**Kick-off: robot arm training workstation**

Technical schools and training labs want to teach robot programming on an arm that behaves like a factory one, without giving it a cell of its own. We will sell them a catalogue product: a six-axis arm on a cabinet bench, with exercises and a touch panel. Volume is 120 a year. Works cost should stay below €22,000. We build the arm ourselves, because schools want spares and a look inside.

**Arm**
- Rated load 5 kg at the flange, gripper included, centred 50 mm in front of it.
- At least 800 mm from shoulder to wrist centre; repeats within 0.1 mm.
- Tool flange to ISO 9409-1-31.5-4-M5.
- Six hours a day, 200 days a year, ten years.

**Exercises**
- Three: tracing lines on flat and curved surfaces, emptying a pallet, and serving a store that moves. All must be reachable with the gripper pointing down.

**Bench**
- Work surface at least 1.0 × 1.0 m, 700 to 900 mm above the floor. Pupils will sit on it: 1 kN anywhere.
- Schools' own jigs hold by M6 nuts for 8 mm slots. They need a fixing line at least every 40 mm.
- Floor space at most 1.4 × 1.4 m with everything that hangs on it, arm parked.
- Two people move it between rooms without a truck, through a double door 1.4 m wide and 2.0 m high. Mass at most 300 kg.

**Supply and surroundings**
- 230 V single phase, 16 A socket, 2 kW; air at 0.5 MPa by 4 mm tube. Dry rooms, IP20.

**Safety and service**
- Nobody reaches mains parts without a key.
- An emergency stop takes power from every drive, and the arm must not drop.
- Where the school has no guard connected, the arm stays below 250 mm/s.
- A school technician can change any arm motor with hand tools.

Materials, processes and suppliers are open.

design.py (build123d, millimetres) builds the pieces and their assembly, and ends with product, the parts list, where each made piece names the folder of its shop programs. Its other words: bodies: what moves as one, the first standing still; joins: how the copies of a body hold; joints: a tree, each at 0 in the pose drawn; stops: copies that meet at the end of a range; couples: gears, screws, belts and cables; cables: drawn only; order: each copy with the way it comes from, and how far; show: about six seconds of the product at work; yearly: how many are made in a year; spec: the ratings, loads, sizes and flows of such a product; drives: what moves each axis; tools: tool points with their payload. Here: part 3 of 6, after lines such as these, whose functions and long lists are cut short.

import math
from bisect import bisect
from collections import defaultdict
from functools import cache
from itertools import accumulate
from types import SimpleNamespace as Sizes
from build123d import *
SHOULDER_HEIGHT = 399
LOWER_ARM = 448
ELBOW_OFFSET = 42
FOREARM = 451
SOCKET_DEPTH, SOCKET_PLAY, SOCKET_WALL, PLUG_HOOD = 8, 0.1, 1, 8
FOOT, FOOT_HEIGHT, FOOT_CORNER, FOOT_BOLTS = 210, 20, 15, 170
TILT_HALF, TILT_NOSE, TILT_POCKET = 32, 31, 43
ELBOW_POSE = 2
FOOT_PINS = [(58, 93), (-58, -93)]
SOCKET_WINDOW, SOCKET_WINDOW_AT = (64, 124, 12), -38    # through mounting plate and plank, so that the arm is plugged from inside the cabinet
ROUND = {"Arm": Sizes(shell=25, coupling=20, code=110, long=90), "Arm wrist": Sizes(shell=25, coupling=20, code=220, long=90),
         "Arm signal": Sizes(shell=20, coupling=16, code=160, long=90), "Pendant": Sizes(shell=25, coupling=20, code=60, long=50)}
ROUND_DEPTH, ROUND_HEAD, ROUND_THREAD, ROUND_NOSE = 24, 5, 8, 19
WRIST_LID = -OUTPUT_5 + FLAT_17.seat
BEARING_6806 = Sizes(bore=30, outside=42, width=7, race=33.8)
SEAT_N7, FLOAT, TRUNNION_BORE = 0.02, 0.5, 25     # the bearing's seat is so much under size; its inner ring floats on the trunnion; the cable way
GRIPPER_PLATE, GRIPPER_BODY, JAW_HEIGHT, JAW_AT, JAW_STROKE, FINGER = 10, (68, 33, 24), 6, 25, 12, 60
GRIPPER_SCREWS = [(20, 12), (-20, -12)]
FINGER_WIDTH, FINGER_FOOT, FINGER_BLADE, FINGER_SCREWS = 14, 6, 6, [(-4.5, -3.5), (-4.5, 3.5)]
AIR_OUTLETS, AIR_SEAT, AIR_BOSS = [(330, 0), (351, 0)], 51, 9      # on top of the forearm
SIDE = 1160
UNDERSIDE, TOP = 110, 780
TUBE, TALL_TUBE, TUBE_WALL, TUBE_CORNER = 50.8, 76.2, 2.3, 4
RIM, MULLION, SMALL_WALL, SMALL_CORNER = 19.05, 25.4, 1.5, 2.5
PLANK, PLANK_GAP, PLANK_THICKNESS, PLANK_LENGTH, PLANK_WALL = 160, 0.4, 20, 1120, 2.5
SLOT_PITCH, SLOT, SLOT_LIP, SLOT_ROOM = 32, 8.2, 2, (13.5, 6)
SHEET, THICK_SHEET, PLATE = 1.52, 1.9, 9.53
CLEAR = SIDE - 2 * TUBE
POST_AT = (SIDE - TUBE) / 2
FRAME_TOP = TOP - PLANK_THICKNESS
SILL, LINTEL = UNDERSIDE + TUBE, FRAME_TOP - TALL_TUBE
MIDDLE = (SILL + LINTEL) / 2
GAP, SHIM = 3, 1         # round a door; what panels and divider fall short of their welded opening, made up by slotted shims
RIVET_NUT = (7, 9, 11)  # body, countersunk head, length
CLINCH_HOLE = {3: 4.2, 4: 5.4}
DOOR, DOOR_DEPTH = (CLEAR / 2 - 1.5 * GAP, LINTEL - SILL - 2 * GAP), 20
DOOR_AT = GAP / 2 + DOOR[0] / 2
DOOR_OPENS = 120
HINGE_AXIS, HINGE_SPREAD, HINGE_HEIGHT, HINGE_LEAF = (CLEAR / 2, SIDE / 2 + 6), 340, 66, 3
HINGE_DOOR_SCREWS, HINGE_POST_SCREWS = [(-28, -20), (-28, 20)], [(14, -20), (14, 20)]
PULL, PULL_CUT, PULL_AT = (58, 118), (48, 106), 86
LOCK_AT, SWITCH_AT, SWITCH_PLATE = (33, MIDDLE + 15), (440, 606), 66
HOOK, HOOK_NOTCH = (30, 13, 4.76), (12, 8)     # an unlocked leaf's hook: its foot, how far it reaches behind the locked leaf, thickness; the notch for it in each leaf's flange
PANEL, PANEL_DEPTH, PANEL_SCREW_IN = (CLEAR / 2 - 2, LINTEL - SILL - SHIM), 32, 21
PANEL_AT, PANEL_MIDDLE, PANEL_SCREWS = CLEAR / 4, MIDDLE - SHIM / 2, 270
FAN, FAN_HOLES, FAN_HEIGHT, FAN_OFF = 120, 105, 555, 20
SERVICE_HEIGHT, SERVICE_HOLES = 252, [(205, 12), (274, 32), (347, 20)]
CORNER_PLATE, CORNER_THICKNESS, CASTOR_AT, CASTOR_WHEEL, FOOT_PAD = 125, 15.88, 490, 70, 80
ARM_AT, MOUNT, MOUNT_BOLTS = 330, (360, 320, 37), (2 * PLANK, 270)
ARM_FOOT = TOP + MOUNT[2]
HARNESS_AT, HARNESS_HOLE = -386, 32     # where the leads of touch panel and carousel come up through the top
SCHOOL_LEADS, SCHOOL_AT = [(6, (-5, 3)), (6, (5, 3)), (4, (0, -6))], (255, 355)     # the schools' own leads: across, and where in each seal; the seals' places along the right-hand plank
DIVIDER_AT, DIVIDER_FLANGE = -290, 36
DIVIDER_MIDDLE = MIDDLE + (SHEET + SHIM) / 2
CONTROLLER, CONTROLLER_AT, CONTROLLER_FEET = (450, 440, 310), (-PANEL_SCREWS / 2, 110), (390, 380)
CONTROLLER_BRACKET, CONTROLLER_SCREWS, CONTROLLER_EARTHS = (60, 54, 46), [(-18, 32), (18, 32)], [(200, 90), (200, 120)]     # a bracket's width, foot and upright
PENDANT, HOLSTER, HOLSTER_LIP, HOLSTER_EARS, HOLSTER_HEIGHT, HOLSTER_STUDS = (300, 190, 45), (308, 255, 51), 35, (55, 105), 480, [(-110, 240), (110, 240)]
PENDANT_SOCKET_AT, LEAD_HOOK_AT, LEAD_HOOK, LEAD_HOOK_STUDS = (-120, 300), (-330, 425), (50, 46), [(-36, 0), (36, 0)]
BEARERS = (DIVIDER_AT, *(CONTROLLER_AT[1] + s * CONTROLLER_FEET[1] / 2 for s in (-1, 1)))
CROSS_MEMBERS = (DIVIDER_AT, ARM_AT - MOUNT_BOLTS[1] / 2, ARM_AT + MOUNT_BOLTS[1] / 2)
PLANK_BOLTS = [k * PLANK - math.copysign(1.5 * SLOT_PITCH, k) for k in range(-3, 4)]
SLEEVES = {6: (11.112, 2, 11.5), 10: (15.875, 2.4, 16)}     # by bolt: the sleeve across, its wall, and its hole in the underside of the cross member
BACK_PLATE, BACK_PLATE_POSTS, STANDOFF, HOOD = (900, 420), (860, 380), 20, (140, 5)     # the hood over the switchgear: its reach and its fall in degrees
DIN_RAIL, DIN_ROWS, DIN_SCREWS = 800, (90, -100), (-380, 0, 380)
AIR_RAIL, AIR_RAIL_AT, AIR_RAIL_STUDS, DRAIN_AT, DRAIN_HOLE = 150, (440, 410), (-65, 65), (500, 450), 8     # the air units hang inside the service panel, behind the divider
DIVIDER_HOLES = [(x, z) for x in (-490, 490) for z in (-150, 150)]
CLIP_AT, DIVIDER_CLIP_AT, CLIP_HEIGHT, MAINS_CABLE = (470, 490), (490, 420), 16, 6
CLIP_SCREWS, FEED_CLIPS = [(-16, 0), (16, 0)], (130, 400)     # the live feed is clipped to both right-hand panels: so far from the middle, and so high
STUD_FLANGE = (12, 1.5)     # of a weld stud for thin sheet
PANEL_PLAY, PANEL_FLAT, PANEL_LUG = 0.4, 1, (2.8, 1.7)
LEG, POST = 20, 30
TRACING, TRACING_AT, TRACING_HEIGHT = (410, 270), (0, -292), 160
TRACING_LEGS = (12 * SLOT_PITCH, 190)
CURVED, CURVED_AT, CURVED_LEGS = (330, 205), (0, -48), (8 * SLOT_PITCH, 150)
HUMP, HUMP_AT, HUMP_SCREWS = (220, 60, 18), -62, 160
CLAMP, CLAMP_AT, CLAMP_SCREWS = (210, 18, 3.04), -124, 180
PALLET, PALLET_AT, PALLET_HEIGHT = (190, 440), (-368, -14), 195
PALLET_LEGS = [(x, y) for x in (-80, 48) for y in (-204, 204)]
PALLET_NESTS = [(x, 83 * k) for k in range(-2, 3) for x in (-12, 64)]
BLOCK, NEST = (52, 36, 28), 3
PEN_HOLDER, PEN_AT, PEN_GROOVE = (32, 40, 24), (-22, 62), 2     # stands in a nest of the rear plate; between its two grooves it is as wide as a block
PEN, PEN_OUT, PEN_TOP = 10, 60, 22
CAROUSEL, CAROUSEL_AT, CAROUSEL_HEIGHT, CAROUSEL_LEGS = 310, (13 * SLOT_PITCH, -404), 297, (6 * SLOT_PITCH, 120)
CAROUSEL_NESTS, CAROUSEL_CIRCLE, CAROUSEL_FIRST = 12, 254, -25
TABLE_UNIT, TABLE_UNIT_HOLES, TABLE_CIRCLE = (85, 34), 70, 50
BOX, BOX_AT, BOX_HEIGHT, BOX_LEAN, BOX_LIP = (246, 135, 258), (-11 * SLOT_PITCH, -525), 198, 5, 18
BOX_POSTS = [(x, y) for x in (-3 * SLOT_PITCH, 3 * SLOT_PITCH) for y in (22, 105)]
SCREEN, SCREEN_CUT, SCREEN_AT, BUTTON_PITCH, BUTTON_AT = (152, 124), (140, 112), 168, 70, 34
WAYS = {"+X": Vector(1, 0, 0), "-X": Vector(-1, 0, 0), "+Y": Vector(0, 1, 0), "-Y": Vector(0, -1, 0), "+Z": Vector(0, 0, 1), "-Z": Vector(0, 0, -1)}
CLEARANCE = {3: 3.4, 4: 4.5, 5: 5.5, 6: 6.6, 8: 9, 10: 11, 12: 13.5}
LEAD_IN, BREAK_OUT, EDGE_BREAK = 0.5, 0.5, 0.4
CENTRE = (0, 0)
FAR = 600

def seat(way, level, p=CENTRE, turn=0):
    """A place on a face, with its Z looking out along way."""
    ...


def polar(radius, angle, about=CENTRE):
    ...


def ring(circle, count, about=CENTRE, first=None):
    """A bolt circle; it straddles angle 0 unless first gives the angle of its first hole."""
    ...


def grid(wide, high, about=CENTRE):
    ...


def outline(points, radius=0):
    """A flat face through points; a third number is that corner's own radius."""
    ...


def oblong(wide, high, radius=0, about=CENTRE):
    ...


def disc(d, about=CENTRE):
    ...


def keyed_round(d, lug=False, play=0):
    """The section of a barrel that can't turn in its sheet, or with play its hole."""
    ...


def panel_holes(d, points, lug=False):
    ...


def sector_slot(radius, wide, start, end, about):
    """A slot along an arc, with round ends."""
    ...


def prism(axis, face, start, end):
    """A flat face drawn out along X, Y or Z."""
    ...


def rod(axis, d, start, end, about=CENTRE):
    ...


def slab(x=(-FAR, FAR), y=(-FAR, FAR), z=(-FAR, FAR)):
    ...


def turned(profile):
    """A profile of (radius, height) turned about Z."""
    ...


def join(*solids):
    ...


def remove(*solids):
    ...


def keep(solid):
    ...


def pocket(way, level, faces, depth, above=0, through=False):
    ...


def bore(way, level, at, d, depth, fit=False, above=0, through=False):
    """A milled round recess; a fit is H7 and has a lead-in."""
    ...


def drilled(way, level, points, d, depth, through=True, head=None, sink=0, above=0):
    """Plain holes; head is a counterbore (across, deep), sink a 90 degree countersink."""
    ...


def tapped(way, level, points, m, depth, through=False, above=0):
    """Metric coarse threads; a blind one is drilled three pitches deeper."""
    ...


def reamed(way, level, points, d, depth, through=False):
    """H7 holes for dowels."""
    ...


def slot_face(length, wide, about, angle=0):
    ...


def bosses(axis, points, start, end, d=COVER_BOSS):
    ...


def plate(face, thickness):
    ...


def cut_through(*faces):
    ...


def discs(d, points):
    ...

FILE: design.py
def make_air_outlet():
    """A bulkhead elbow, with a push-in socket at each end; the outer one looks along -Y."""
    with BuildPart() as piece:
        plate(hexagon(14), 4)
        join(rod("Z", 12, -AIR_BOSS - 3, 0), prism("Z", oblong(10, 10, 2), 4, 15), rod("Y", 9, -14, -4, (0, 10)))
        remove(rod("Z", 4, -FAR, 4), rod("Z", 6, 4, 13), rod("Y", 4, -FAR, 0, (0, 10)))
    return piece.part


def make_cable_bush():
    r, long = TRUNNION_BORE / 2, WRIST_LID - TILT_HALF + BEARING_6806.width + 4
    with BuildPart() as piece:
        join(turned([(r, 1), (r + 2, 1), (r + 2, 0), (r, 0), (r, -long), (r + 0.4, -long), (r - 0.3, -long - 2), (r - 1, -long - 2), (r - 1, 0)]))
    return piece.part


def make_bearing_ring(b, outer):
    with BuildPart() as piece:
        join(rod("Z", b.outside if outer else b.race, 0, b.width))
        remove(rod("Z", b.race + 0.1 if outer else b.bore, 0, b.width))
    return piece.part


def make_support_ring(s, outer):
    r, middle = s.race / 2 + 0.05 * outer, s.width / 2
    race = [(r, 0), (r, middle - 1.5), (r + 1.5, middle), (r, middle + 1.5), (r, s.width)]
    rim = (s.outside if outer else s.bore) / 2
    with BuildPart() as piece:
        join(turned([*race, (rim, s.width), (rim, 0)]))
    return piece.part


def gripper_rail(play):
    return outline([(-3 - play, 1), (-3 - play, -2 + play), (-5 - play, -2 + play), (-5 - play, -5 - play), (5 + play, -5 - play), (5 + play, -2 + play), (3 + play, -2 + play), (3 + play, 1)])


def make_gripper_body():
    """Low-profile parallel gripper; its jaws run along X."""
    long, wide, high = GRIPPER_BODY
    with BuildPart() as piece:
        plate(oblong(long, wide, 2), high)
        remove(*[Pos(0, 0, high) * prism("X", gripper_rail(0.03), s * (JAW_AT - JAW_STROKE - 8), s * (JAW_AT + 8)) for s in (-1, 1)])
        remove(*bosses("Z", [(x, -y) for x, y in GRIPPER_SCREWS], 0, high, CLEARANCE[4]), *bosses("Z", [(x, -y) for x, y in GRIPPER_SCREWS], high - 6, high, 7.4))
        join(*bosses("X", [(-6, 9), (6, 9)], -long / 2 - 8, 0, 8))
    return piece.part


def make_gripper_jaw():
    with BuildPart() as piece:
        plate(Pos(0, 0, 0.03) * oblong(16, FINGER_WIDTH), JAW_HEIGHT - 0.03)
        join(prism("X", gripper_rail(0), -8, 8))
        remove(*bosses("Z", FINGER_SCREWS, 0.5, JAW_HEIGHT, 3))
    return piece.part


# ================================================================ bought: fasteners
CAP_HEAD = {3: (5.5, 2.5), 4: (7, 3), 5: (8.5, 4), 6: (10, 5), 8: (13, 6), 10: (16, 8), 12: (18, 10)}     # across, key
BUTTON_HEAD = {3: (5.7, 1.65, 2), 4: (7.6, 2.2, 2.5), 5: (9.5, 2.75, 3), 6: (10.5, 3.3, 4)}                 # across, high, key
NUTS = {4: (7, 3.2), 5: (8, 4.7), 10: (16, 8.4), 16: (24, 14.8)}                                            # across flats, high
WASHERS = {6: (6.4, 12, 1.6), 10: (10.5, 20, 2), 12: (13, 24, 2.5)}
SUNK_HEAD = 13.44


def hexagon(flats):
    return outline(ring(flats / math.cos(math.radians(30)), 6, first=0))


def screw(m, length, head, key):
    top = head[-1][1]
    with BuildPart() as piece:
        join(turned([(0, -length), (0.4 * m, -length), (m / 2, 0.1 * m - length), *head, (0, top)]))
        remove(prism("Z", hexagon(key), top - 0.45 * m, top))
    return piece.part


def make_cap_screw(m, length):
    r = CAP_HEAD[m][0] / 2
    return screw(m, length, [(m / 2, 0), (r, 0), (r, 0.9 * m), (r - 0.1 * m, m)], CAP_HEAD[m][1])


def make_button_screw(m, length):
    d, high, key = BUTTON_HEAD[m]
    return screw(m, length, [(m / 2, 0), (d / 2, 0), (d / 2, 0.15 * high), (0.45 * d, 0.4 * high), (0.22 * d, high)], key)


def make_sunk_screw(m, length):
    return screw(m, length, [(m / 2, (m - SUNK_HEAD) / 2), (SUNK_HEAD / 2, 0)], 4)


def make_stud(m, length):
    with BuildPart() as piece:
        join(rod("Z", m, -length, 0))
    return piece.part


def make_set_screw(m, length):
    with BuildPart() as piece:
        join(turned([(0, -length), (0.38 * m, -length), (m / 2, 0.12 * m - length), (m / 2, 0), (0, 0)]))
        remove(prism("Z", hexagon(m / 2), -0.4 * m, 0))
    return piece.part


def make_tapping_screw(d, length):
    with BuildPart() as piece:
        join(turned([(0, -length), (d / 2, 2 - length), (d / 2, 0), (2.8, 0), (2.8, 1.4), (1.8, 2.4), (0, 2.4)]))
    return piece.part


def make_nut(m):
    with BuildPart() as piece:
        plate(hexagon(NUTS[m][0]), NUTS[m][1])
        cut_through(disc(m))
    return piece.part


def make_lock_nut(m):
    flats, high = NUTS[m]
    with BuildPart() as piece:
        plate(hexagon(flats), high)
        join(rod("Z", flats - 1, high, high + 3))
        cut_through(disc(m))
    return piece.part


def make_clinch_nut(m):
    with BuildPart() as piece:
        join(rod("Z", CLINCH_HOLE[m], -0.9, 0), rod("Z", {3: 6.3, 4: 7.9}[m], 0, m / 2))
        cut_through(disc(m))
    return piece.part


def make_rivet_nut():
    """M5, countersunk flush."""
    d, head, long = RIVET_NUT
    with BuildPart() as piece:  # without the bulge that setting raises behind the wall
        join(turned([(2.7, 0), (head / 2, 0), (d / 2, (d - head) / 2), (d / 2, -long), (2.5, -long), (2.5, -4), (2.7, -4)]))
    return piece.part


def make_washer(m):
    with BuildPart() as piece:
        plate(disc(WASHERS[m][1]), WASHERS[m][2])
        cut_through(disc(WASHERS[m][0]))
    return piece.part


def make_slotted_shim():
    """Slides under a flange from +Y, past the screw's hole."""
    with BuildPart() as piece:
        plate(oblong(20, 30, 2, (0, 5)), SHIM)
        cut_through(slot_face(20, CLEARANCE[5], (0, CLEARANCE[5] / 2 - 10), 90))
    return piece.part


def make_dowel(d, length):
    with BuildPart() as piece:
        join(rod("Z", d, 0, length))
        chamfer(piece.edges().filter_by(GeomType.CIRCLE), d / 10)
    return piece.part


# ================================================================ the frame but for its outer faces
RAIL_HOLE = TUBE / 2 - PANEL_SCREW_IN       # from a rail's middle toward its outer face
RAIL_HOLES = [(a * PANEL_AT + b * PANEL_SCREWS / 2, -RAIL_HOLE) for a in (-1, 1) for b in (-1, 1)]
POST_HOLE = HINGE_AXIS[0] + HINGE_POST_SCREWS[0][0] - POST_AT
HINGE_HEIGHTS = (MIDDLE - HINGE_SPREAD / 2, MIDDLE + HINGE_SPREAD / 2)
POST_HOLES = [(POST_HOLE, z + dz - UNDERSIDE) for z in HINGE_HEIGHTS for _, dz in HINGE_POST_SCREWS]


def tube(axis, wide, high, wall, corner, start, end):
    join(prism(axis, oblong(wide, high, corner), start, end))
    remove(prism(axis, oblong(wide - 2 * wall, high - 2 * wall, corner - wall), start, end))


def rivet_holes(way, level, points):
    drilled(way, level, points, RIVET_NUT[0], TUBE_WALL, sink=RIVET_NUT[1])


def make_post():
    """Drilled on two faces, so that one post serves every corner."""
    with BuildPart() as post:
        tube("Z", TUBE, TUBE, TUBE_WALL, TUBE_CORNER, 0, FRAME_TOP - UNDERSIDE)
        rivet_holes("-Y", -TUBE / 2, POST_HOLES)
        rivet_holes("-X", -TUBE / 2, POST_HOLES)
    return post.part


def make_sill_rail():
    with BuildPart() as rail:
        tube("X", TUBE, TUBE, TUBE_WALL, TUBE_CORNER, -CLEAR / 2, CLEAR / 2)
        rivet_holes("+Z", TUBE / 2, RAIL_HOLES)
    return rail.part


def make_head_rail():
    with BuildPart() as rail:
        tube("X", TUBE, TALL_TUBE, TUBE_WALL, TUBE_CORNER, -CLEAR / 2, CLEAR / 2)
        rivet_holes("-Z", -TALL_TUBE / 2, RAIL_HOLES)
    return rail.part


def make_cross_member():
    with BuildPart() as member:
        tube("X", TUBE, TALL_TUBE, TUBE_WALL, TUBE_CORNER, -CLEAR / 2, CLEAR / 2)
        for m, row in ((6, PLANK_BOLTS), (10, (-MOUNT_BOLTS[0] / 2, MOUNT_BOLTS[0] / 2))):
            drilled("+Z", TALL_TUBE / 2, [(x, 0) for x in row], CLEARANCE[m], TUBE_WALL)
            drilled("-Z", -TALL_TUBE / 2, [(x, 0) for x in row], SLEEVES[m][2], TUBE_WALL)
    return member.part

def sleeve(m, long=TALL_TUBE - TUBE_WALL):
    """Carries a bolt's pull through a hollow section."""
    d, wall, _ = SLEEVES[m]
    with BuildPart() as piece:
        plate(Face(disc(d).outer_wire(), [disc(d - 2 * wall).outer_wire()]), long)
    return piece.part


def make_plank_bolt_sleeve():
    return sleeve(6)


def make_arm_bolt_sleeve():
    return sleeve(10)


def make_arm_bolt_spacer():
    return sleeve(10, PLANK_THICKNESS)


def make_rim():
    """Mitred; its outer face looks toward -Y."""
    with BuildPart() as rim:
        tube("X", RIM, RIM, SMALL_WALL, SMALL_CORNER, -SIDE / 2, SIDE / 2)
        keep(prism("Z", outline([(-SIDE / 2 - 1, -RIM / 2 - 1), (SIDE / 2 + 1, -RIM / 2 - 1), (SIDE / 2 - RIM - 1, RIM / 2 + 1), (RIM + 1 - SIDE / 2, RIM / 2 + 1)]), -RIM, RIM))
    return rim.part


def make_mullion():
    with BuildPart() as mullion:
        tube("Z", MULLION, MULLION, SMALL_WALL, SMALL_CORNER, 0, LINTEL - SILL)
    return mullion.part


def make_floor_ledge():
    with BuildPart() as ledge:
        tube("X", MULLION, MULLION, SMALL_WALL, SMALL_CORNER, -CLEAR / 2, CLEAR / 2)
    return ledge.part


def make_corner_plate():
    """About the post's axis; the cabinet's middle lies toward -X and -Y."""
    out, castor = TUBE / 2 - 5, CASTOR_AT - POST_AT
    with BuildPart() as piece:
        plate(oblong(CORNER_PLATE, CORNER_PLATE, 6, (out - CORNER_PLATE / 2, out - CORNER_PLATE / 2)), CORNER_THICKNESS)
        tapped("+Z", CORNER_THICKNESS, [CENTRE], 16, CORNER_THICKNESS, through=True)
        tapped("+Z", CORNER_THICKNESS, [(castor, castor)], 12, CORNER_THICKNESS, through=True)
    return piece.part


# ================================================================ the slotted top
def tee_slot(x, face, way):
    """The corners of a T-slot in a face at that height, from -x to +x; way: 1 if it opens upward."""
    half = [(-SLOT / 2, 0), (-SLOT / 2, SLOT_LIP), (-SLOT_ROOM[0] / 2, SLOT_LIP), (-SLOT_ROOM[0] / 2, SLOT_LIP + SLOT_ROOM[1])]
    return [(x + u, face - way * v) for u, v in half + [(-u, v) for u, v in half[::-1]]]


def plank_section():
    """Outline and cells, across X and up Z, with the top at 0."""
    low, wall, wide, edge = -PLANK_THICKNESS, PLANK_WALL, SLOT_ROOM[0], (PLANK - PLANK_GAP) / 2
    tops, unders, deep = [k * SLOT_PITCH for k in range(-2, 3)], (-1.5 * SLOT_PITCH, 1.5 * SLOT_PITCH), SLOT_LIP + SLOT_ROOM[1] + wall
    rim = [(-edge, low), *[p for x in unders for p in tee_slot(x, low, -1)], (edge, low), (edge, 0), *[p for x in tops for p in tee_slot(x, 0, 1)][::-1], (-edge, 0)]
    cell = lambda x0, x1, z0, z1: [(x0, z0), (x1, z0), (x1, z1), (x0, z1)]
    cells = [cell(x - wide / 2, x + wide / 2, low + wall, -deep) for x in tops] + [cell(x - wide / 2, x + wide / 2, low + deep, -wall) for x in unders]
    for s in (-1, 1):
        cells += [cell(s * (SLOT_PITCH - wide) / 2, s * (SLOT_PITCH + wide) / 2, low + wall, -wall), cell(s * (tops[-1] + wide / 2 + wall), s * (edge - wall), low + wall, -wall)]
    return rim, cells


def profile(axis, section, start, end):
    rim, cells = section
    join(prism(axis, outline(rim), start, end))
    remove(*[prism(axis, outline(c), start, end) for c in cells])


def plank():
    profile("Y", plank_section(), -PLANK_LENGTH / 2, PLANK_LENGTH / 2)


def make_plank():
    with BuildPart() as piece:
        plank()
    return piece.part


def make_bolted_plank():
    with BuildPart() as piece:
        plank()
        drilled("+Z", 0, [(0, y) for y in CROSS_MEMBERS[1:]], SLEEVES[10][2], PLANK_THICKNESS)
    return piece.part


def make_harness_plank():
    with BuildPart() as piece:
        plank()
        bore("+Z", 0, (0, HARNESS_AT), HARNESS_HOLE, PLANK_THICKNESS, through=True)
    return piece.part


def make_socket_plank():
    with BuildPart() as piece:
        plank()
        pocket("+Z", 0, oblong(*SOCKET_WINDOW, (-SOCKET_WINDOW_AT, ARM_AT)), PLANK_THICKNESS, through=True)  # under the arm
    return piece.part


def make_entry_plank():
    """Its small holes, unlike a window, leave the plank able to carry a pupil, and let no hand through."""
    with BuildPart() as piece:
        plank()
        for y in (HARNESS_AT, *SCHOOL_AT):
            bore("+Z", 0, (0, y), HARNESS_HOLE, PLANK_THICKNESS, through=True)
    return piece.part


def leg_section(side):
    """A square T-slot profile with a solid core, to be tapped M6 at its ends."""
    h, mouth, lip = side / 2, side / 7.5, side / 11
    floor = 4.2 + (side - LEG) / 4
    notch = [(-mouth, h), (-mouth, h - lip), (-0.56 * h, h - lip), (-0.56 * h, 0.56 * h + side / 14), (side / 14 - floor, floor)]
    face = [(-h, h), *notch, *[(-u, v) for u, v in notch[::-1]]]
    turn = lambda p, k: p if not k else turn((p[1], -p[0]), k - 1)
    return [(round(u, 2), round(v, 2)) for k in range(4) for u, v in (turn(p, k) for p in face)], []


def leg(side, length):
    with BuildPart() as piece:
        profile("Z", leg_section(side), 0, length)
        tapped("+Z", length, [CENTRE], 6, 15)
        tapped("-Z", 0, [CENTRE], 6, 15)
    return piece.part


def make_tracing_leg():
    return leg(LEG, TRACING_HEIGHT)


def make_pallet_leg():
    return leg(LEG, PALLET_HEIGHT)


def make_carousel_leg():
    return leg(LEG, CAROUSEL_HEIGHT)


def make_panel_post():
    return leg(POST, BOX_HEIGHT)


def mount_outline():
    return oblong(*MOUNT[:2], 10)


def make_mounting_plate():
    """In the frame of the arm's base, with its top at 0. Both faces are milled flat."""
    with BuildPart() as piece:
        join(prism("Z", mount_outline(), -MOUNT[2], 0))
        chamfer(piece.edges().group_by(Axis.Z)[-1], EDGE_BREAK)
        pocket("+Z", 0, oblong(*SOCKET_WINDOW, (SOCKET_WINDOW_AT, 0)), MOUNT[2], through=True)
        drilled("+Z", 0, grid(*MOUNT_BOLTS), CLEARANCE[10], MOUNT[2], head=(18, 11))
        tapped("+Z", 0, grid(FOOT_BOLTS, FOOT_BOLTS), 12, 26)
        reamed("+Z", 0, FOOT_PINS, 8, 10)
    return piece.part


# ================================================================ sheet metal
def folded(axis, corners, thickness, start, end):
    """A strip along axis whose outside runs through corners, turning left at each; the inside radius is one thickness."""
    points = [Vector(*c) for c in corners]
    lefts = [Vector(0, 0, 1).cross((b - a).normalized()) for a, b in zip(points, points[1:])]
    inner = [p + (a + b) * (thickness / (1 + a.dot(b))) for p, a, b in zip(points, lefts[:1] + lefts, lefts + lefts[-1:])]
    bent = lambda run, r: [(p.X, p.Y, r * (0 < k < len(run) - 1)) for k, p in enumerate(run)]
    join(prism(axis, outline(bent(points, 2 * thickness) + bent(inner, thickness)[::-1]), start, end))


def tray(wide, high, depth):
    """A face on z = 0, looking down, with four flanges."""
    for axis, span, run in (("X", high / 2, wide / 2 - 2 * SHEET), ("Y", wide / 2, high / 2 - 2 * SHEET)):
        folded(axis, [(-span, depth), (-span, 0), (span, 0), (span, depth)], SHEET, -run, run)


def door(side):
    """Seen from outside, X runs to the left and Y up. side: 1 for the right door."""
    at = lambda x, z: (side * (DOOR_AT - x), z - MIDDLE)
    tray(*DOOR, DOOR_DEPTH)
    remove(*[prism("X", oblong(HOOK_NOTCH[1], DOOR_DEPTH, 0, (z - MIDDLE, 1.5 * DOOR_DEPTH - HOOK_NOTCH[0])), 0, side * DOOR_AT) for z in HINGE_HEIGHTS])
    cut_through(oblong(*PULL_CUT, 3, at(PULL_AT, MIDDLE)), *discs(CLEARANCE[5], [at(HINGE_AXIS[0] + x, z + dz) for z in HINGE_HEIGHTS for x, dz in HINGE_DOOR_SCREWS]))
    return at


def make_plain_door():
    with BuildPart() as piece:
        door(-1)
    return piece.part


def make_switch_door():
    with BuildPart() as piece:
        at = door(1)
        cut_through(*panel_holes(22, [at(*LOCK_AT)]), *panel_holes(32, [at(*SWITCH_AT)], lug=True))
    return piece.part


def make_lock_door():
    with BuildPart() as piece:
        at = door(1)
        cut_through(*panel_holes(22, [at(*LOCK_AT)]))
    return piece.part


def make_door_hook():
    """Welded inside the leaf that has no lock; its nose lies behind the flange of the locked one. x = 0 is between the leaves, y = 0 their face."""
    (foot, nose, thick), flange, notch_floor = HOOK, -GAP / 2 - SHEET, DOOR_DEPTH - HOOK_NOTCH[0]
    with BuildPart() as piece:
        plate(outline([(flange - foot, SHEET), (flange - 2, SHEET), (flange, SHEET + 2), (flange, notch_floor + 1), (nose, notch_floor + 1, 2), (nose, DOOR_DEPTH - 1, 2),
                       (flange - foot / 2, DOOR_DEPTH - 1, 3), (flange - foot, SHEET + 4)]), thick)
    return piece.part


def panel():
    tray(*PANEL, PANEL_DEPTH)
    remove(*bosses("Y", [(s * PANEL_SCREWS / 2, PANEL_SCREW_IN) for s in (-1, 1)], -FAR, FAR, 6.6))


def fan_opening(side):
    about = (side * FAN_OFF, FAN_HEIGHT - PANEL_MIDDLE)
    cut_through(*[sector_slot(r, 8, a + math.degrees(5.5 / r), a + 90 - math.degrees(5.5 / r), about) for r in (20, 31, 42, 53) for a in range(0, 360, 90)])
    cut_through(*discs(CLEARANCE[4], grid(FAN_HOLES, FAN_HOLES, about)))


def make_vent_panel():
    with BuildPart() as piece:
        panel()
        fan_opening(1)
    return piece.part


def make_service_panel():
    with BuildPart() as piece:
        panel()
        fan_opening(-1)
        for k, (y, d) in enumerate(SERVICE_HOLES):
            at = [(PANEL_AT - y, SERVICE_HEIGHT - PANEL_MIDDLE)]
            cut_through(*(panel_holes(d, at) if k else discs(d + PANEL_PLAY, at)))
    return piece.part


def on_pendant_panel(along, height):
    return -PANEL_AT - along, height - PANEL_MIDDLE


def make_pendant_panel():
    with BuildPart() as piece:
        panel()
        fan_opening(1)
        cut_through(*panel_holes(ROUND["Pendant"].shell, [on_pendant_panel(*PENDANT_SOCKET_AT)]))
    return piece.part


def make_pendant_holster():
    """A pocket with two ears, which leaves the pendant's screen and stop button free. Its back is z = 0, and Y is up."""
    wide, high, deep = HOLSTER
    with BuildPart() as piece:
        folded("X", [(HOLSTER_LIP, deep), (0, deep), (0, 0), (high, 0)], SHEET, 2 * SHEET - wide / 2, wide / 2 - 2 * SHEET)
        folded("Y", [(-wide / 2, deep / 2), (-wide / 2, 0), (wide / 2, 0), (wide / 2, deep / 2)], SHEET, *HOLSTER_EARS)
        cut_through(*discs(CLEARANCE[4] + 1, HOLSTER_STUDS))
    return piece.part


CONTROLLER_BOLTS = [(x, y + dy) for y in BEARERS[1:] for x, dy in RAIL_HOLES[::2]]     # on both sides of the controller, in the bearers under its feet


def make_controller_bracket():
    """Its upright lies on the controller's side, y = 0."""
    wide, foot, upright = CONTROLLER_BRACKET
    with BuildPart() as piece:
        folded("X", [(-foot, 0), (0, 0), (0, upright)], THICK_SHEET, -wide / 2, wide / 2)
        cut_through(slot_face(CLEARANCE[5] + 3, CLEARANCE[5], (0, CONTROLLER[0] / 2 - PANEL_AT), 90))
        remove(*[prism("Y", slot_face(CLEARANCE[5] + 3, CLEARANCE[5], p, 90), -5, 1) for p in CONTROLLER_SCREWS])
    return piece.part


def make_floor():
    with BuildPart() as piece:
        plate(oblong(CLEAR - 4, CLEAR - 4, 3), SHEET)
        cut_through(*discs(6.6, [(x, y + dy) for y in BEARERS for x, dy in RAIL_HOLES[::3]] + CONTROLLER_BOLTS[1::2]), disc(DRAIN_HOLE, DRAIN_AT))
    return piece.part


def make_divider():
    half, reach = (LINTEL - SILL - SHEET - SHIM) / 2, CLEAR / 2 - 4
    with BuildPart() as piece:
        folded("X", [(-half, DIVIDER_FLANGE), (-half, 0), (half, 0), (half, DIVIDER_FLANGE)], SHEET, -reach, reach)
        cut_through(*discs(CLEARANCE[5], grid(*BACK_PLATE_POSTS)), *discs(HARNESS_HOLE, DIVIDER_HOLES))
        cut_through(*discs(CLEARANCE[4], [(x - DIVIDER_CLIP_AT[0], DIVIDER_CLIP_AT[1] - DIVIDER_MIDDLE) for x, _ in CLIP_SCREWS]))
        remove(*bosses("Y", [(x, PANEL_SCREW_IN) for x, _ in RAIL_HOLES[::3]], -FAR, 0, 6.6), *bosses("Y", [(-x, TUBE / 2) for x in PLANK_BOLTS], 0, FAR, 7))
    return piece.part


DIN_HOLES = [(x, y) for x in DIN_SCREWS for y in DIN_ROWS]


def make_electrical_plate():
    """Its top is folded forward as a hood, which sheds what drips through the joints of the top in front of the switchgear."""
    reach, half = (size / 2 for size in BACK_PLATE)
    with BuildPart() as piece:
        folded("X", [(-half, 0), (half, 0), polar(HOOD[0], 90 + HOOD[1], (half, 0))], THICK_SHEET, -reach, reach)
        cut_through(*discs(CLEARANCE[5], grid(*BACK_PLATE_POSTS)), *discs(CLINCH_HOLE[4], DIN_HOLES))
    return piece.part


BOX_TOP_FRONT = BOX[2] * math.tan(math.radians(BOX_LEAN))
BOX_FRONT = Location((0, 0, 0), (90 - BOX_LEAN, 0, 0))      # on the leaning front, Z looking out
BOX_BACK_SCREWS = [(x, z) for x in (-95, 95) for z in (11, BOX[2] - 11)]
BUTTONS = [(k * BUTTON_PITCH, BUTTON_AT) for k in (-1, 0, 1)]
BOX_CABLE = (SLOT_PITCH, 100)


def make_panel_box():
    wide, deep, high = BOX
    with BuildPart() as piece:
        folded("X", [(deep, high - BOX_LIP), (deep, high), (BOX_TOP_FRONT, high), (0, 0), (deep, 0), (deep, BOX_LIP)], SHEET, SHEET - wide / 2, wide / 2 - SHEET)
        remove(*[BOX_FRONT * prism("Z", f, -4, 4) for f in (oblong(*SCREEN_CUT, 2, (0, SCREEN_AT)), *panel_holes(22, BUTTONS, lug=True))])
        remove(*bosses("Z", BOX_POSTS, -1, 3, CLEARANCE[6]), rod("Z", 16, -1, 3, BOX_CABLE))
        remove(*bosses("Y", BOX_BACK_SCREWS, deep - 3, deep + 1, CLINCH_HOLE[3]))
    return piece.part


def make_panel_box_side():
    with BuildPart() as piece:
        plate(outline([(0, 0), (BOX[1], 0), (BOX[1], BOX[2]), (BOX_TOP_FRONT, BOX[2])], 2 * SHEET), SHEET)
    return piece.part


def make_panel_box_back():
    with BuildPart() as piece:
        plate(oblong(BOX[0] - 4, BOX[2] - 4, 3, (0, BOX[2] / 2)), SHEET)
        cut_through(*discs(CLEARANCE[3], BOX_BACK_SCREWS))
    return piece.part


# ================================================================ the exercise fixtures
def deck_plate(face):
    """A fixture's plate, with the edges of both faces broken."""
    blank = extrude(face, PLATE, dir=(0, 0, 1))
    chamfer(blank.edges().filter_by(Plane.XY), EDGE_BREAK)


def deck_pockets(faces, depth):
    """Nests or paths in a fixture's plate, with their rims broken."""
    pocket("+Z", PLATE, faces, depth)
    chamfer(edges(Select.LAST).filter_by_position(Axis.Z, PLATE - 0.01, FAR), EDGE_BREAK)


def leg_screws(points):
    drilled("+Z", PLATE, points, CLEARANCE[6], PLATE, sink=SUNK_HEAD)


def path_groove(face):
    return Face(face.outer_wire().offset_2d(2), [face.outer_wire().offset_2d(-2)])


def nest(about, turn=0, size=BLOCK):
    return Pos(*about) * Rot(0, 0, turn) * oblong(size[0] + 0.6, size[1] + 0.6, 4.3)


def make_tracing_plate():
    with BuildPart() as piece:
        deck_plate(oblong(*TRACING, 5))
        paths = [oblong(90, 130, 8, (-115, 10)), disc(110, (0, 10)), outline([(70, -55), (170, -55), (120, 75)], 8)]
        deck_pockets([path_groove(p) for p in paths], 0.6)
        leg_screws(grid(*TRACING_LEGS))
        tapped("+Z", PLATE, [(s * CLAMP_SCREWS / 2, CLAMP_AT) for s in (-1, 1)], 5, PLATE, through=True)
    return piece.part


def make_paper_clamp():
    with BuildPart() as piece:
        plate(oblong(*CLAMP[:2], 3), CLAMP[2])
        cut_through(*discs(CLEARANCE[5], [(s * CLAMP_SCREWS / 2, 0) for s in (-1, 1)]))
    return piece.part


def make_rear_plate():
    with BuildPart() as piece:
        deck_plate(oblong(*CURVED, 5))
        cut_through(disc(PEN + 4, PEN_AT))
        deck_pockets([nest(PEN_AT, size=PEN_HOLDER)], NEST)
        leg_screws(grid(*CURVED_LEGS))
        drilled("+Z", PLATE, [(s * HUMP_SCREWS / 2, HUMP_AT) for s in (-1, 1)], CLEARANCE[5], PLATE)
    return piece.part


HUMP_EDGE = 6
HUMP_RADIUS = ((HUMP[1] / 2) ** 2 + (HUMP[2] - HUMP_EDGE) ** 2) / (2 * (HUMP[2] - HUMP_EDGE))


def hump_outline():
    return oblong(*HUMP[:2], 3)


def make_curved_block():
    """The crowned face for tracing on a curve."""
    with BuildPart() as piece:
        plate(hump_outline(), HUMP[2] + 1)
        keep(rod("X", 2 * HUMP_RADIUS, -FAR, FAR, (0, HUMP[2] - HUMP_RADIUS)))
        tapped("-Z", 0, [(s * HUMP_SCREWS / 2, 0) for s in (-1, 1)], 5, 12)
    return piece.part


def make_pallet_plate():
    with BuildPart() as piece:
        deck_plate(oblong(*PALLET, 5))
        deck_pockets([nest(p) for p in PALLET_NESTS], NEST)
        leg_screws(PALLET_LEGS)
    return piece.part


def block_outline():
    return oblong(*BLOCK[:2], 4)


def make_block():
    with BuildPart() as piece:
        plate(block_outline(), BLOCK[2])
    return piece.part


def pen_holder_outline():
    """The flanks of each groove bring a finger to the middle, so the pen's tip has one place in the gripper."""
    x, y, floor = PEN_HOLDER[0] / 2, PEN_HOLDER[1] / 2, FINGER_WIDTH / 2 + 1
    side = [(x, y, 4), (floor + PEN_GROOVE + 1, y, 0), (floor, y - PEN_GROOVE, 3.5), (-floor, y - PEN_GROOVE, 3.5), (-floor - PEN_GROOVE - 1, y, 0), (-x, y, 4)]
    return outline(side + [(-u, -v, r) for u, v, r in side])


def make_pen_holder():
    with BuildPart() as piece:
        plate(pen_holder_outline(), PEN_HOLDER[2])
        reamed("+Z", PEN_HOLDER[2], [CENTRE], PEN, PEN_HOLDER[2], through=True)
        tapped("+Y", BLOCK[1] / 2, [(0, PEN_HOLDER[2] / 2)], 4, BLOCK[1] / 2 - PEN / 2 + 1, through=True)
    return piece.part


def make_pen():
    """Its tip gives 5 on a spring, and is narrow enough for the paths of the tracing plate; z = 0 is under its collar."""
    r, tip = PEN / 2, -PEN_HOLDER[2] - PEN_OUT
    with BuildPart() as piece:
        join(turned([(0, tip), (0.4, tip), (1.2, tip + 3), (1.2, tip + 9), (r, tip + 18), (r, 0), (r + 1.5, 0), (r + 1.5, PEN_TOP - 1), (r + 0.5, PEN_TOP), (0, PEN_TOP)]))
    return piece.part


def make_carousel_base():
    with BuildPart() as piece:
        deck_plate(disc(CAROUSEL - 20))
        cut_through(oblong(60, 60, 5))
        leg_screws(grid(*CAROUSEL_LEGS))
        tapped("+Z", PLATE, grid(TABLE_UNIT_HOLES, TABLE_UNIT_HOLES), 5, PLATE, through=True)
    return piece.part


NEST_ANGLES = [CAROUSEL_FIRST + 360 * k / CAROUSEL_NESTS for k in range(CAROUSEL_NESTS)]


def make_carousel_disc():
    with BuildPart() as piece:
        deck_plate(disc(CAROUSEL))
        deck_pockets([nest(polar(CAROUSEL_CIRCLE / 2, a), a + 90) for a in NEST_ANGLES], NEST)
        leg_screws(ring(TABLE_CIRCLE, 4))
    return piece.part


# ================================================================ bought: the station's fittings
def make_table_case():
    """Rotary table with its stepper motor hanging below."""
    side, high = TABLE_UNIT
    with BuildPart() as piece:
        plate(oblong(side, side, 5), 8)
        join(rod("Z", side - 2, 0, high - 8), prism("Z", oblong(56.4, 56.4, 6), -76, 0))
        remove(rod("Z", 40.06, 8, high))
        cut_through(*discs(CLEARANCE[5], grid(TABLE_UNIT_HOLES, TABLE_UNIT_HOLES)))
    return piece.part


def make_table_output():
    high = TABLE_UNIT[1]
    with BuildPart() as piece:
        join(rod("Z", 40, 8.05, high), rod("Z", 70, high - 7.95, high))
        remove(*bosses("Z", ring(TABLE_CIRCLE, 4), high - 7.5, high, 6))
    return piece.part


def make_levelling_foot():
    with BuildPart() as piece:
        join(turned([(0, 0), (FOOT_PAD / 2, 0), (FOOT_PAD / 2, 6), (14, 17), (8, 17), (8, UNDERSIDE + 25), (0, UNDERSIDE + 25)]), prism("Z", hexagon(22), 17, 27))
        cut_through(disc(9, (FOOT_PAD / 2 - 11, 0)))  # for a floor anchor
    return piece.part


CASTOR_AXLE = (22, CASTOR_WHEEL / 2 + 4)


def make_castor_fork():
    top = UNDERSIDE - CORNER_THICKNESS
    with BuildPart() as piece:
        join(prism("Y", outline([(-24, top - 12), (-24, top - 24), (CASTOR_AXLE[0] - 6, CASTOR_AXLE[1] - 10, 8), (CASTOR_AXLE[0] + 14, CASTOR_AXLE[1] - 6, 8), (26, top - 12)]), -18, 18))
        remove(slab(y=(-15, 15), z=(0, top - 16)))
        join(rod("Z", 56, top - 14, top), rod("Z", 12, top, top + 14), rod("Y", 10, -20, 20, CASTOR_AXLE))
    return piece.part


def make_castor_wheel():
    with BuildPart() as piece:
        join(rod("Y", CASTOR_WHEEL, -14, 14, CASTOR_AXLE))
        fillet(piece.edges().filter_by(GeomType.CIRCLE), 4)
        remove(rod("Y", 10.05, -20, 20, CASTOR_AXLE))
    return piece.part


def make_hinge_post_leaf():
    """About the pin, along Z; the post lies toward +X, behind y = 6."""
    h = HINGE_HEIGHT / 2
    with BuildPart() as piece:
        join(prism("Y", oblong(22, HINGE_HEIGHT, 2, (11, 0)), 6 - HINGE_LEAF, 6), rod("Z", 11, -h, h))
        remove(rod("Z", 11.6, -h / 2, h / 2), *bosses("Y", HINGE_POST_SCREWS, 0, 7, CLEARANCE[5]))
        join(rod("Z", 5, -h, h))
    return piece.part


def make_hinge_door_leaf():
    h = HINGE_HEIGHT / 2
    with BuildPart() as piece:
        join(prism("Y", oblong(42, HINGE_HEIGHT, 2, (-23, 0)), 6 - HINGE_LEAF, 6))
        remove(rod("Z", 11.6, -h, h))
        join(rod("Z", 11, 0.1 - h / 2, h / 2 - 0.1), slab(x=(-9, 0), y=(6 - HINGE_LEAF, 5), z=(0.1 - h / 2, h / 2 - 0.1)))
        join(Rot(0, 0, -DOOR_OPENS) * slab(x=(0, 8.5), y=(0, 6 - HINGE_LEAF), z=(-10, 10)))  # the hinge's own stop
        remove(rod("Z", 5.06, -h, h), *bosses("Y", HINGE_DOOR_SCREWS, 0, 7, CLEARANCE[5]))
    return piece.part


def barbs(half, wall, along):
    """Two ramps that snap behind a sheet."""
    return [prism("Y", outline([(s * (half - 0.5), -wall), (s * (half + 0.6), -wall), (s * (half - 0.5), -wall - 6)]), -along / 2, along / 2) for s in (-1, 1)]


def make_flush_pull():
    wide, high = PULL_CUT[0] - 0.2, PULL_CUT[1] - 0.2
    with BuildPart() as piece:
        plate(oblong(*PULL, 5), 2.5)
        join(prism("Z", oblong(wide, high, 3), -17, 0), *barbs(wide / 2 + 0.1, SHEET, 20))
        remove(prism("Z", oblong(wide - 3, high - 3, 2), -15.5, 0), prism("Z", oblong(wide - 16, high - 3, 2, (6.5, 0)), -1, 3))
    return piece.part


LOCK_DEPTH = DOOR_DEPTH + MULLION + 0.8


def make_lock_body():
    with BuildPart() as piece:
        plate(oblong(34, 88, 5, (0, -15)), 5)
        join(prism("Z", keyed_round(22), 4 - LOCK_DEPTH, 0))
        remove(rod("Z", 12.06, -FAR, FAR), prism("Z", outline([(1.5, 1.5), (-9, 1.5), (-9, -3.7), (-3.7, -9), (1.5, -9)]), -30, -24))
    return piece.part


def make_lock_cam():
    """Quarter-turn, between two stops in its body."""
    with BuildPart() as piece:
        join(rod("Z", 12, -LOCK_DEPTH, 5.1), rod("Z", 20, 5.05, 8), prism("Z", oblong(6, 26, 2), 8, 14))
        join(slab(x=(-8, 0), y=(-1.5, 1.5), z=(-29.9, -24.1)), prism("Z", oblong(8, 8), -LOCK_DEPTH - 2.8, -LOCK_DEPTH))
        remove(rod("Z", 5, -FAR, 8 - LOCK_DEPTH))
    return piece.part


def make_lock_tongue():
    with BuildPart() as piece:
        plate(oblong(48, 16, 5, (-16, 0)), 3)
        cut_through(oblong(8.1, 8.1))
    return piece.part


def make_door_catch():
    """Its magnet reaches over the door's flange to the leaf; the slot sets it."""
    leaf = TUBE - PANEL_SCREW_IN - SHEET
    with BuildPart() as piece:
        plate(oblong(44, 16, 2), 12)
        join(slab(x=(-20, 20), y=(-leaf, -7), z=(7, 19)))
        cut_through(slot_face(CLEARANCE[5] + 3, CLEARANCE[5], CENTRE, 90))
    return piece.part


# name: thread, length behind the sheet, head across, head height, bore
PANEL_PARTS = {"Push button": (22, 44, 28, 9), "Signal socket": (20, 24, 27, 14), "Air bulkhead": (12, 20, 16, 10, 4), "Spare air port": (12, 20, 16, 10), "Mains inlet": (32, 36, 44, 8),
               "Arm air union": (12, 20, 16, 5, 4), "Brake key switch": (22, 44, 28, 9)}


def switch_barrel(d, depth):
    join(rod("Z", d, -depth, 0), prism("Z", keyed_round(d, lug=True), 0.1 - SHEET, 0))


def make_panel_part(thread, depth, head, high, hole=0, switch=False):
    """A button, socket or fitting that a ring nut holds in a sheet; its head stands on z = 0."""
    with BuildPart() as piece:
        join(turned([(0, 0), (head / 2, 0), (head / 2, 0.3 * high), (0.42 * head, 0.4 * high), (0.42 * head, high), (0, high)]))
        if switch:
            switch_barrel(thread, depth)
        else:
            join(prism("Z", disc(thread) if hole else keyed_round(thread), -depth, 0))
        if hole:
            cut_through(disc(hole))
    return piece.part


def make_brake_key_switch():
    thread, depth, head, high = PANEL_PARTS["Brake key switch"]
    with BuildPart() as piece:
        join(make_panel_part(thread, depth, head, high, switch=True))
        remove(prism("Z", oblong(2, 8), -12, high))
    return piece.part


def coded_nose(kind, top, play=0):
    """The insert with its two keys. They meet their ways before the contacts or the coupling thread do."""
    r, tip = kind.coupling / 2 - 2 + play, top - ROUND_NOSE - 2 * play
    return [rod("Z", 2 * r, tip, top), *[Rot(0, 0, angle) * slab((0, r + 1), (-half - play, half + play), (tip, top)) for angle, half in ((90, 1.5), (90 + kind.code, 0.8))]]


def make_round_plug(kind):
    """Its coupling ring, drawn as one with it, screws into the socket, whose face is z = 0. Under the arm its grip hangs below the planks."""
    r = kind.coupling / 2
    with BuildPart() as piece:
        join(turned([(0, -ROUND_THREAD), (r, -ROUND_THREAD), (r, 0), (r + 3, 0), (r + 3, kind.long - 6), (r, kind.long), (0, kind.long)]), *coded_nose(kind, 0))
    return piece.part


def make_round_socket(kind):
    with BuildPart() as piece:
        join(make_panel_part(kind.shell, ROUND_DEPTH, kind.shell + 5, ROUND_HEAD))
        remove(rod("Z", kind.coupling, ROUND_HEAD - ROUND_THREAD - 2, ROUND_HEAD), *coded_nose(kind, ROUND_HEAD, SOCKET_PLAY))
    return piece.part


def make_stop_button():
    with BuildPart() as piece:
        join(turned([(0, 0), (14.5, 0), (14.5, 5), (9, 6), (9, 12), (15, 12), (15, 17), (10, 21), (0, 22)]))
        switch_barrel(22, 44)
    return piece.part


def make_main_switch():
    with BuildPart() as piece:
        plate(oblong(SWITCH_PLATE, SWITCH_PLATE, 5), 8)
        switch_barrel(32, 62)
        join(rod("Z", 50, 8, 16), prism("Z", oblong(12, 54, 4), 16, 30))
    return piece.part


def make_ring_nut(thread):
    with BuildPart() as piece:
        plate(hexagon(thread + 5), 5)
        cut_through(disc(thread))
    return piece.part


def make_screen_case():
    wide, high = SCREEN_CUT[0] - 0.2, SCREEN_CUT[1] - 0.2
    with BuildPart() as piece:
        plate(oblong(*SCREEN, 4), 4)
        join(prism("Z", oblong(wide, high, 2), -36, 0), *barbs(wide / 2 + 0.1, SHEET, 30))
        remove(prism("Z", oblong(wide - 3, high - 3, 1), -34, 1), prism("Z", oblong(wide - 4, high - 4), 2.5, 4))
    return piece.part


def make_screen_glass():
    with BuildPart() as piece:
        join(prism("Z", oblong(SCREEN_CUT[0] - 4.2, SCREEN_CUT[1] - 4.2), 2.5, 3.8))
    return piece.part


def make_fan():
    with BuildPart() as piece:
        plate(oblong(FAN, FAN, 7), 25)
        cut_through(disc(FAN - 4), *discs(4.4, grid(FAN_HOLES, FAN_HOLES)))
        join(rod("Z", 44, 3, 25), *[Rot(0, 0, a) * slab(x=(-FAN / 2 + 1, FAN / 2 - 1), y=(-2, 2), z=(22, 25)) for a in (0, 90)])
        join(*[Rot(0, 0, 360 * k / 7) * Pos(0, 0, 12) * Rot(25, 0, 0) * slab(x=(15, 54), y=(-14, 14), z=(-0.7, 0.7)) for k in range(7)])
    return piece.part


def make_slot_nut():
    """Its shoulders bear on the lips at z = 0; the slot runs along Y. A sprung ball bears on the slot's floor, so the nut stays where it is set."""
    with BuildPart() as piece:
        join(slab(x=(-6.5, 6.5), y=(-10, 10), z=(-5.5, 0)), slab(x=(-3.9, 3.9), y=(-10, 10), z=(0, 1.5)), rod("Z", 3, -SLOT_ROOM[1], -5, (0, 6.5)))
        cut_through(disc(6))
    return piece.part


def make_spacer(m, flats, long):
    with BuildPart() as piece:
        plate(hexagon(flats), long)
        cut_through(disc(m))
    return piece.part


def make_earth_stud():
    """A weld stud with its ring lug, serrated washer and nut; the lug points along +X."""
    with BuildPart() as piece:
        join(rod("Z", STUD_FLANGE[0], 0, STUD_FLANGE[1]), rod("Z", 5, 0, 14), rod("Z", 10, 4, 6), prism("Z", hexagon(8), 6, 10), slab(x=(0, 14), y=(-2, 2), z=(4, 8)))
    return piece.part


def make_weld_stud():
    """z = 0 is the top of its flange."""
    with BuildPart() as piece:
        join(rod("Z", STUD_FLANGE[0], -STUD_FLANGE[1], 0), rod("Z", 4, 0, 8))
    return piece.part


def make_cable_clip():
    """Grips two mains cables, which pass along Y, CLIP_HEIGHT above its foot."""
    with BuildPart() as piece:
        plate(oblong(44, 14, 3), 3)
        cut_through(*discs(CLEARANCE[4], CLIP_SCREWS))
        join(prism("Y", oblong(18, CLIP_HEIGHT + 6, 1, (0, (CLIP_HEIGHT + 6) / 2)), -5, 5))
        remove(prism("Y", slot_face(2 * MAINS_CABLE, MAINS_CABLE, (0, CLIP_HEIGHT)), -5, 5))
    return piece.part


def make_din_rail(long, screws):
    """EN 60715, 35 x 7.5."""
    half = [(13.5, 0), (13.5, 6.5), (17.5, 6.5), (17.5, 7.5), (12.5, 7.5), (12.5, 1)]
    with BuildPart() as piece:
        join(prism("X", outline(half + [(-u, v) for u, v in half[::-1]]), -long / 2, long / 2))
        cut_through(*discs(CLEARANCE[4], [(x, 0) for x in screws]))
    return piece.part


def make_rail_device(wide, high, deep):
    """A case that clips on the rail, whose face is z = 0; its terminals are on the shoulders."""
    hook = [(17.5, 0), (17.5, -1), (16.9, -1), (17.5, -3), (18.7, -3), (18.7, 0)]
    with BuildPart() as piece:
        plate(oblong(wide, high), 0.7 * deep)
        join(prism("Z", oblong(wide, 0.55 * high), 0, deep), *[prism("X", outline([(s * u, v) for u, v in hook]), -wide / 2, wide / 2) for s in (-1, 1)])
    return piece.part


CONTROLLER_SOCKETS = [(60 * k, CONTROLLER[1] / 2 - 40) for k in range(-3, 4)]
CONTROLLER_THREADS, CONTROLLER_TAPPED = [(y - CONTROLLER_AT[1] + dy, z) for _, y in CONTROLLER_BOLTS[::2] for dy, z in CONTROLLER_SCREWS], 12     # in each side


def make_controller():
    wide, deep, high = CONTROLLER
    with BuildPart() as piece:
        join(prism("Z", oblong(wide, deep, 8), 12, high), *bosses("Z", grid(*CONTROLLER_FEET), 0, 12, 30), *bosses("Z", CONTROLLER_SOCKETS, high, high + 24, 30))
        remove(*[slab(x=(s * (wide / 2 - 2), s * wide), y=(-120, 120), z=(z, z + 8)) for s in (-1, 1) for z in range(60, 240, 20)])
        remove(*[hole for s in (-1, 1) for hole in bosses("X", CONTROLLER_THREADS, s * (wide / 2 - CONTROLLER_TAPPED), s * wide, 5)])
        remove(*bosses("Z", CONTROLLER_EARTHS, high - CONTROLLER_TAPPED, high, 4))
    return piece.part


PENDANT_GLAND = (-PENDANT[0] / 2, 30, 20)


def make_pendant():
    with BuildPart() as piece:
        plate(oblong(*PENDANT[:2], 40), PENDANT[2])
        fillet(piece.edges().group_by(Axis.Z)[-1], 10)
        remove(prism("Z", oblong(170, 120, 3, (-15, -5)), 43, 45))
        join(rod("Z", 30, 45, 64, (105, 50)))
        remove(rod("X", 12, -FAR, PENDANT_GLAND[0] + 10, PENDANT_GLAND[1:]))
    return piece.part

def make_cable_gland():
    with BuildPart() as piece:
        join(turned([(0, -8), (6, -8), (6, 5.5), (8.35, 5.5), (8.35, 16), (7.95, 17), (6, 22), (0, 22)]), prism("Z", hexagon(15), 0, 3.5))
        cut_through(disc(6.6))
    return piece.part


def make_lead_hook():
    d, reach = LEAD_HOOK
    with BuildPart() as piece:
        plate(oblong(d + 40, d + 6, 6), 3)
        join(rod("Z", d, 0, reach), prism("Z", slot_face(d + 22, d + 2, (0, 10), 90), reach, reach + 3))
        cut_through(disc(d - 6), *discs(CLEARANCE[4], LEAD_HOOK_STUDS))
    return piece.part


# ================================================================ where every copy goes, in the order of assembly
PLACES, BODIES, JOINS, STANDARD, STEPS = defaultdict(list), defaultdict(list), [], {}, [[]]
UP, DOWN = Vector(0, 0, 1), Vector(0, 0, -1)
FRAME = "bench"
BASE_AT = Location((0, ARM_AT, ARM_FOOT), (0, 0, 180))
LOWER_AT = BASE_AT * Pos(0, 0, SHOULDER_HEIGHT)
HOUSING_AT = LOWER_AT * Pos(0, 0, LOWER_ARM) * Rot(0, -ELBOW_POSE, 0)
FOREARM_AT = HOUSING_AT * Pos(0, 0, ELBOW_OFFSET)
WRIST_AT = FOREARM_AT * Pos(FOREARM, 0, 0)
LINKS = {FRAME: BASE_AT, "swing": BASE_AT, "lower arm": LOWER_AT, "elbow housing": HOUSING_AT, "forearm": FOREARM_AT, "wrist": WRIST_AT, "flange": WRIST_AT}
FLIP = Rot(180, 0, 0)


def numbers(v):
    return [round(c, 4) + 0 for c in v]


def point(place, p=(0, 0, 0)):
    return (place * Pos(*p)).position


def toward(place, way="+Z"):
    return point(place, WAYS[way] if isinstance(way, str) else way) - place.position


def copy_of(name, body, place):
    PLACES[name].append(place)
    BODIES[body].append(f"{name}-{len(PLACES[name])}")
    return BODIES[body][-1]


def step(names, way, travel, **more):
    STEPS[-1].append({"put": names, **({"from": numbers(way), "travel": travel} if STEPS[-1] and way and "path" not in more else {}), **more})
    return names


def put(name, body, *places, way=None, travel=60, on=None, **more):
    """Copies that go in together, along their own Z unless way is given. on: (copy, join)."""
    names = step([copy_of(name, body, p) for p in places], way or toward(places[0]), travel, **more)
    JOINS.extend([n, *on] for n in names if on)
    return names[0] if len(names) == 1 else names


def unit(place, parts, way=None, travel=150):
    """The parts of one bought unit: (piece, body)."""
    return step([copy_of(name, body, place) for name, body in parts], way or toward(place), travel)


def aside():
    STEPS.append([])


def bring(name, way, travel, **more):
    """Ends a group that was built aside, and puts it in."""
    steps = STEPS.pop()
    STEPS[0].append({"group": name, "steps": steps})
    step(["@" + name], way, travel, **more)


STANDARDS = {"Cap screw": "ISO4762", "Button screw": "ISO7380", "Sunk screw": "ISO10642", "Set screw": "ISO4026", "Stud": "ROD", "Tapping screw": "TAPPING",
             "Nut": "ISO4032", "Lock nut": "ISO7040", "Clinch nut": "CLINCH", "Washer": "ISO7089", "Dowel": "ISO2338"}


def fasten(kind, size, body, frame, way, level, points, on=None, **more):
    """Standard parts at points of a face that looks along way. In the arm, the gripper and the carousel every screw is set with medium thread locker."""
    name = f"{kind} {size}"
    STANDARD[name] = {"bought": f"{STANDARDS[kind]} {size}", **({"finish": "blackened steel"} if kind == "Cap screw" else {})}
    length = float(size.partition("x")[2] or 20)
    return put(name, body, *[frame * seat(way, level, p) for p in points], travel=length + 6, on=on, **more)


def cap_screws(m, length, *where, **more):
    return fasten("Cap screw", f"M{m}x{length}", *where, **more)


def button_screws(m, length, *where, **more):
    return fasten("Button screw", f"M{m}x{length}", *where, **more)


def dowels(d, length, body, frame, way, level, points, tight_in):
    # m6 pins, driven into H7 holes and shut in by the next piece; both are drawn at the nominal size
    return fasten("Dowel", f"{d}x{length}", body, frame, way, level, points, on=(tight_in, "press"))


def place_of(copy):
    name, number = copy.rsplit("-", 1)
    return PLACES[name][int(number) - 1]


def rivet_nuts(tube, way, level, points):
    put("Rivet nut", FRAME, *[place_of(tube) * seat(way, level, p) for p in points], travel=15, on=(tube, "crimp"))


EARTHS = {}     # the body and place of each earth stud


def earth_stud(key, body, place, on):
    put("Earth stud", body, place, travel=20, on=(on, "weld"))
    EARTHS[key] = body, place


def on_studs(name, body, place, sheet, points, thickness):
    """A piece that nuts hold on weld studs, so that nothing shows outside."""
    put("Weld stud", body, *[place * Pos(*p) for p in points], travel=20, on=(sheet, "weld"))
    piece = put(name, body, place, travel=20)
    fasten("Nut", "M4", body, place, "+Z", thickness, points)
    return piece


def panel_parts(name, thread, body, frame, sheet, points, **way_in):
    names = put(name, body, *[frame * Pos(*p) for p in points], travel=75)
    put(f"Ring nut M{thread}", body, *[frame * Pos(*p, -sheet) * FLIP for p in points], travel=70, **way_in)
    return names


def copies(name, piece):
    return [place * piece for place in PLACES[name]]


WORLD = Location()
SIDES = [Rot(0, 0, 90 * k) for k in range(4)]       # front, right, rear, left
LEFT_SIDE = SIDES[3] * seat("-Y", -SIDE / 2)
HOLSTER_AT = LEFT_SIDE * Pos(0, HOLSTER_HEIGHT, STUD_FLANGE[1])


def facing_in(x, y, z):
    return Plane((x, y, z), x_dir=(-1, 0, 0), z_dir=(0, 1, 0)).location
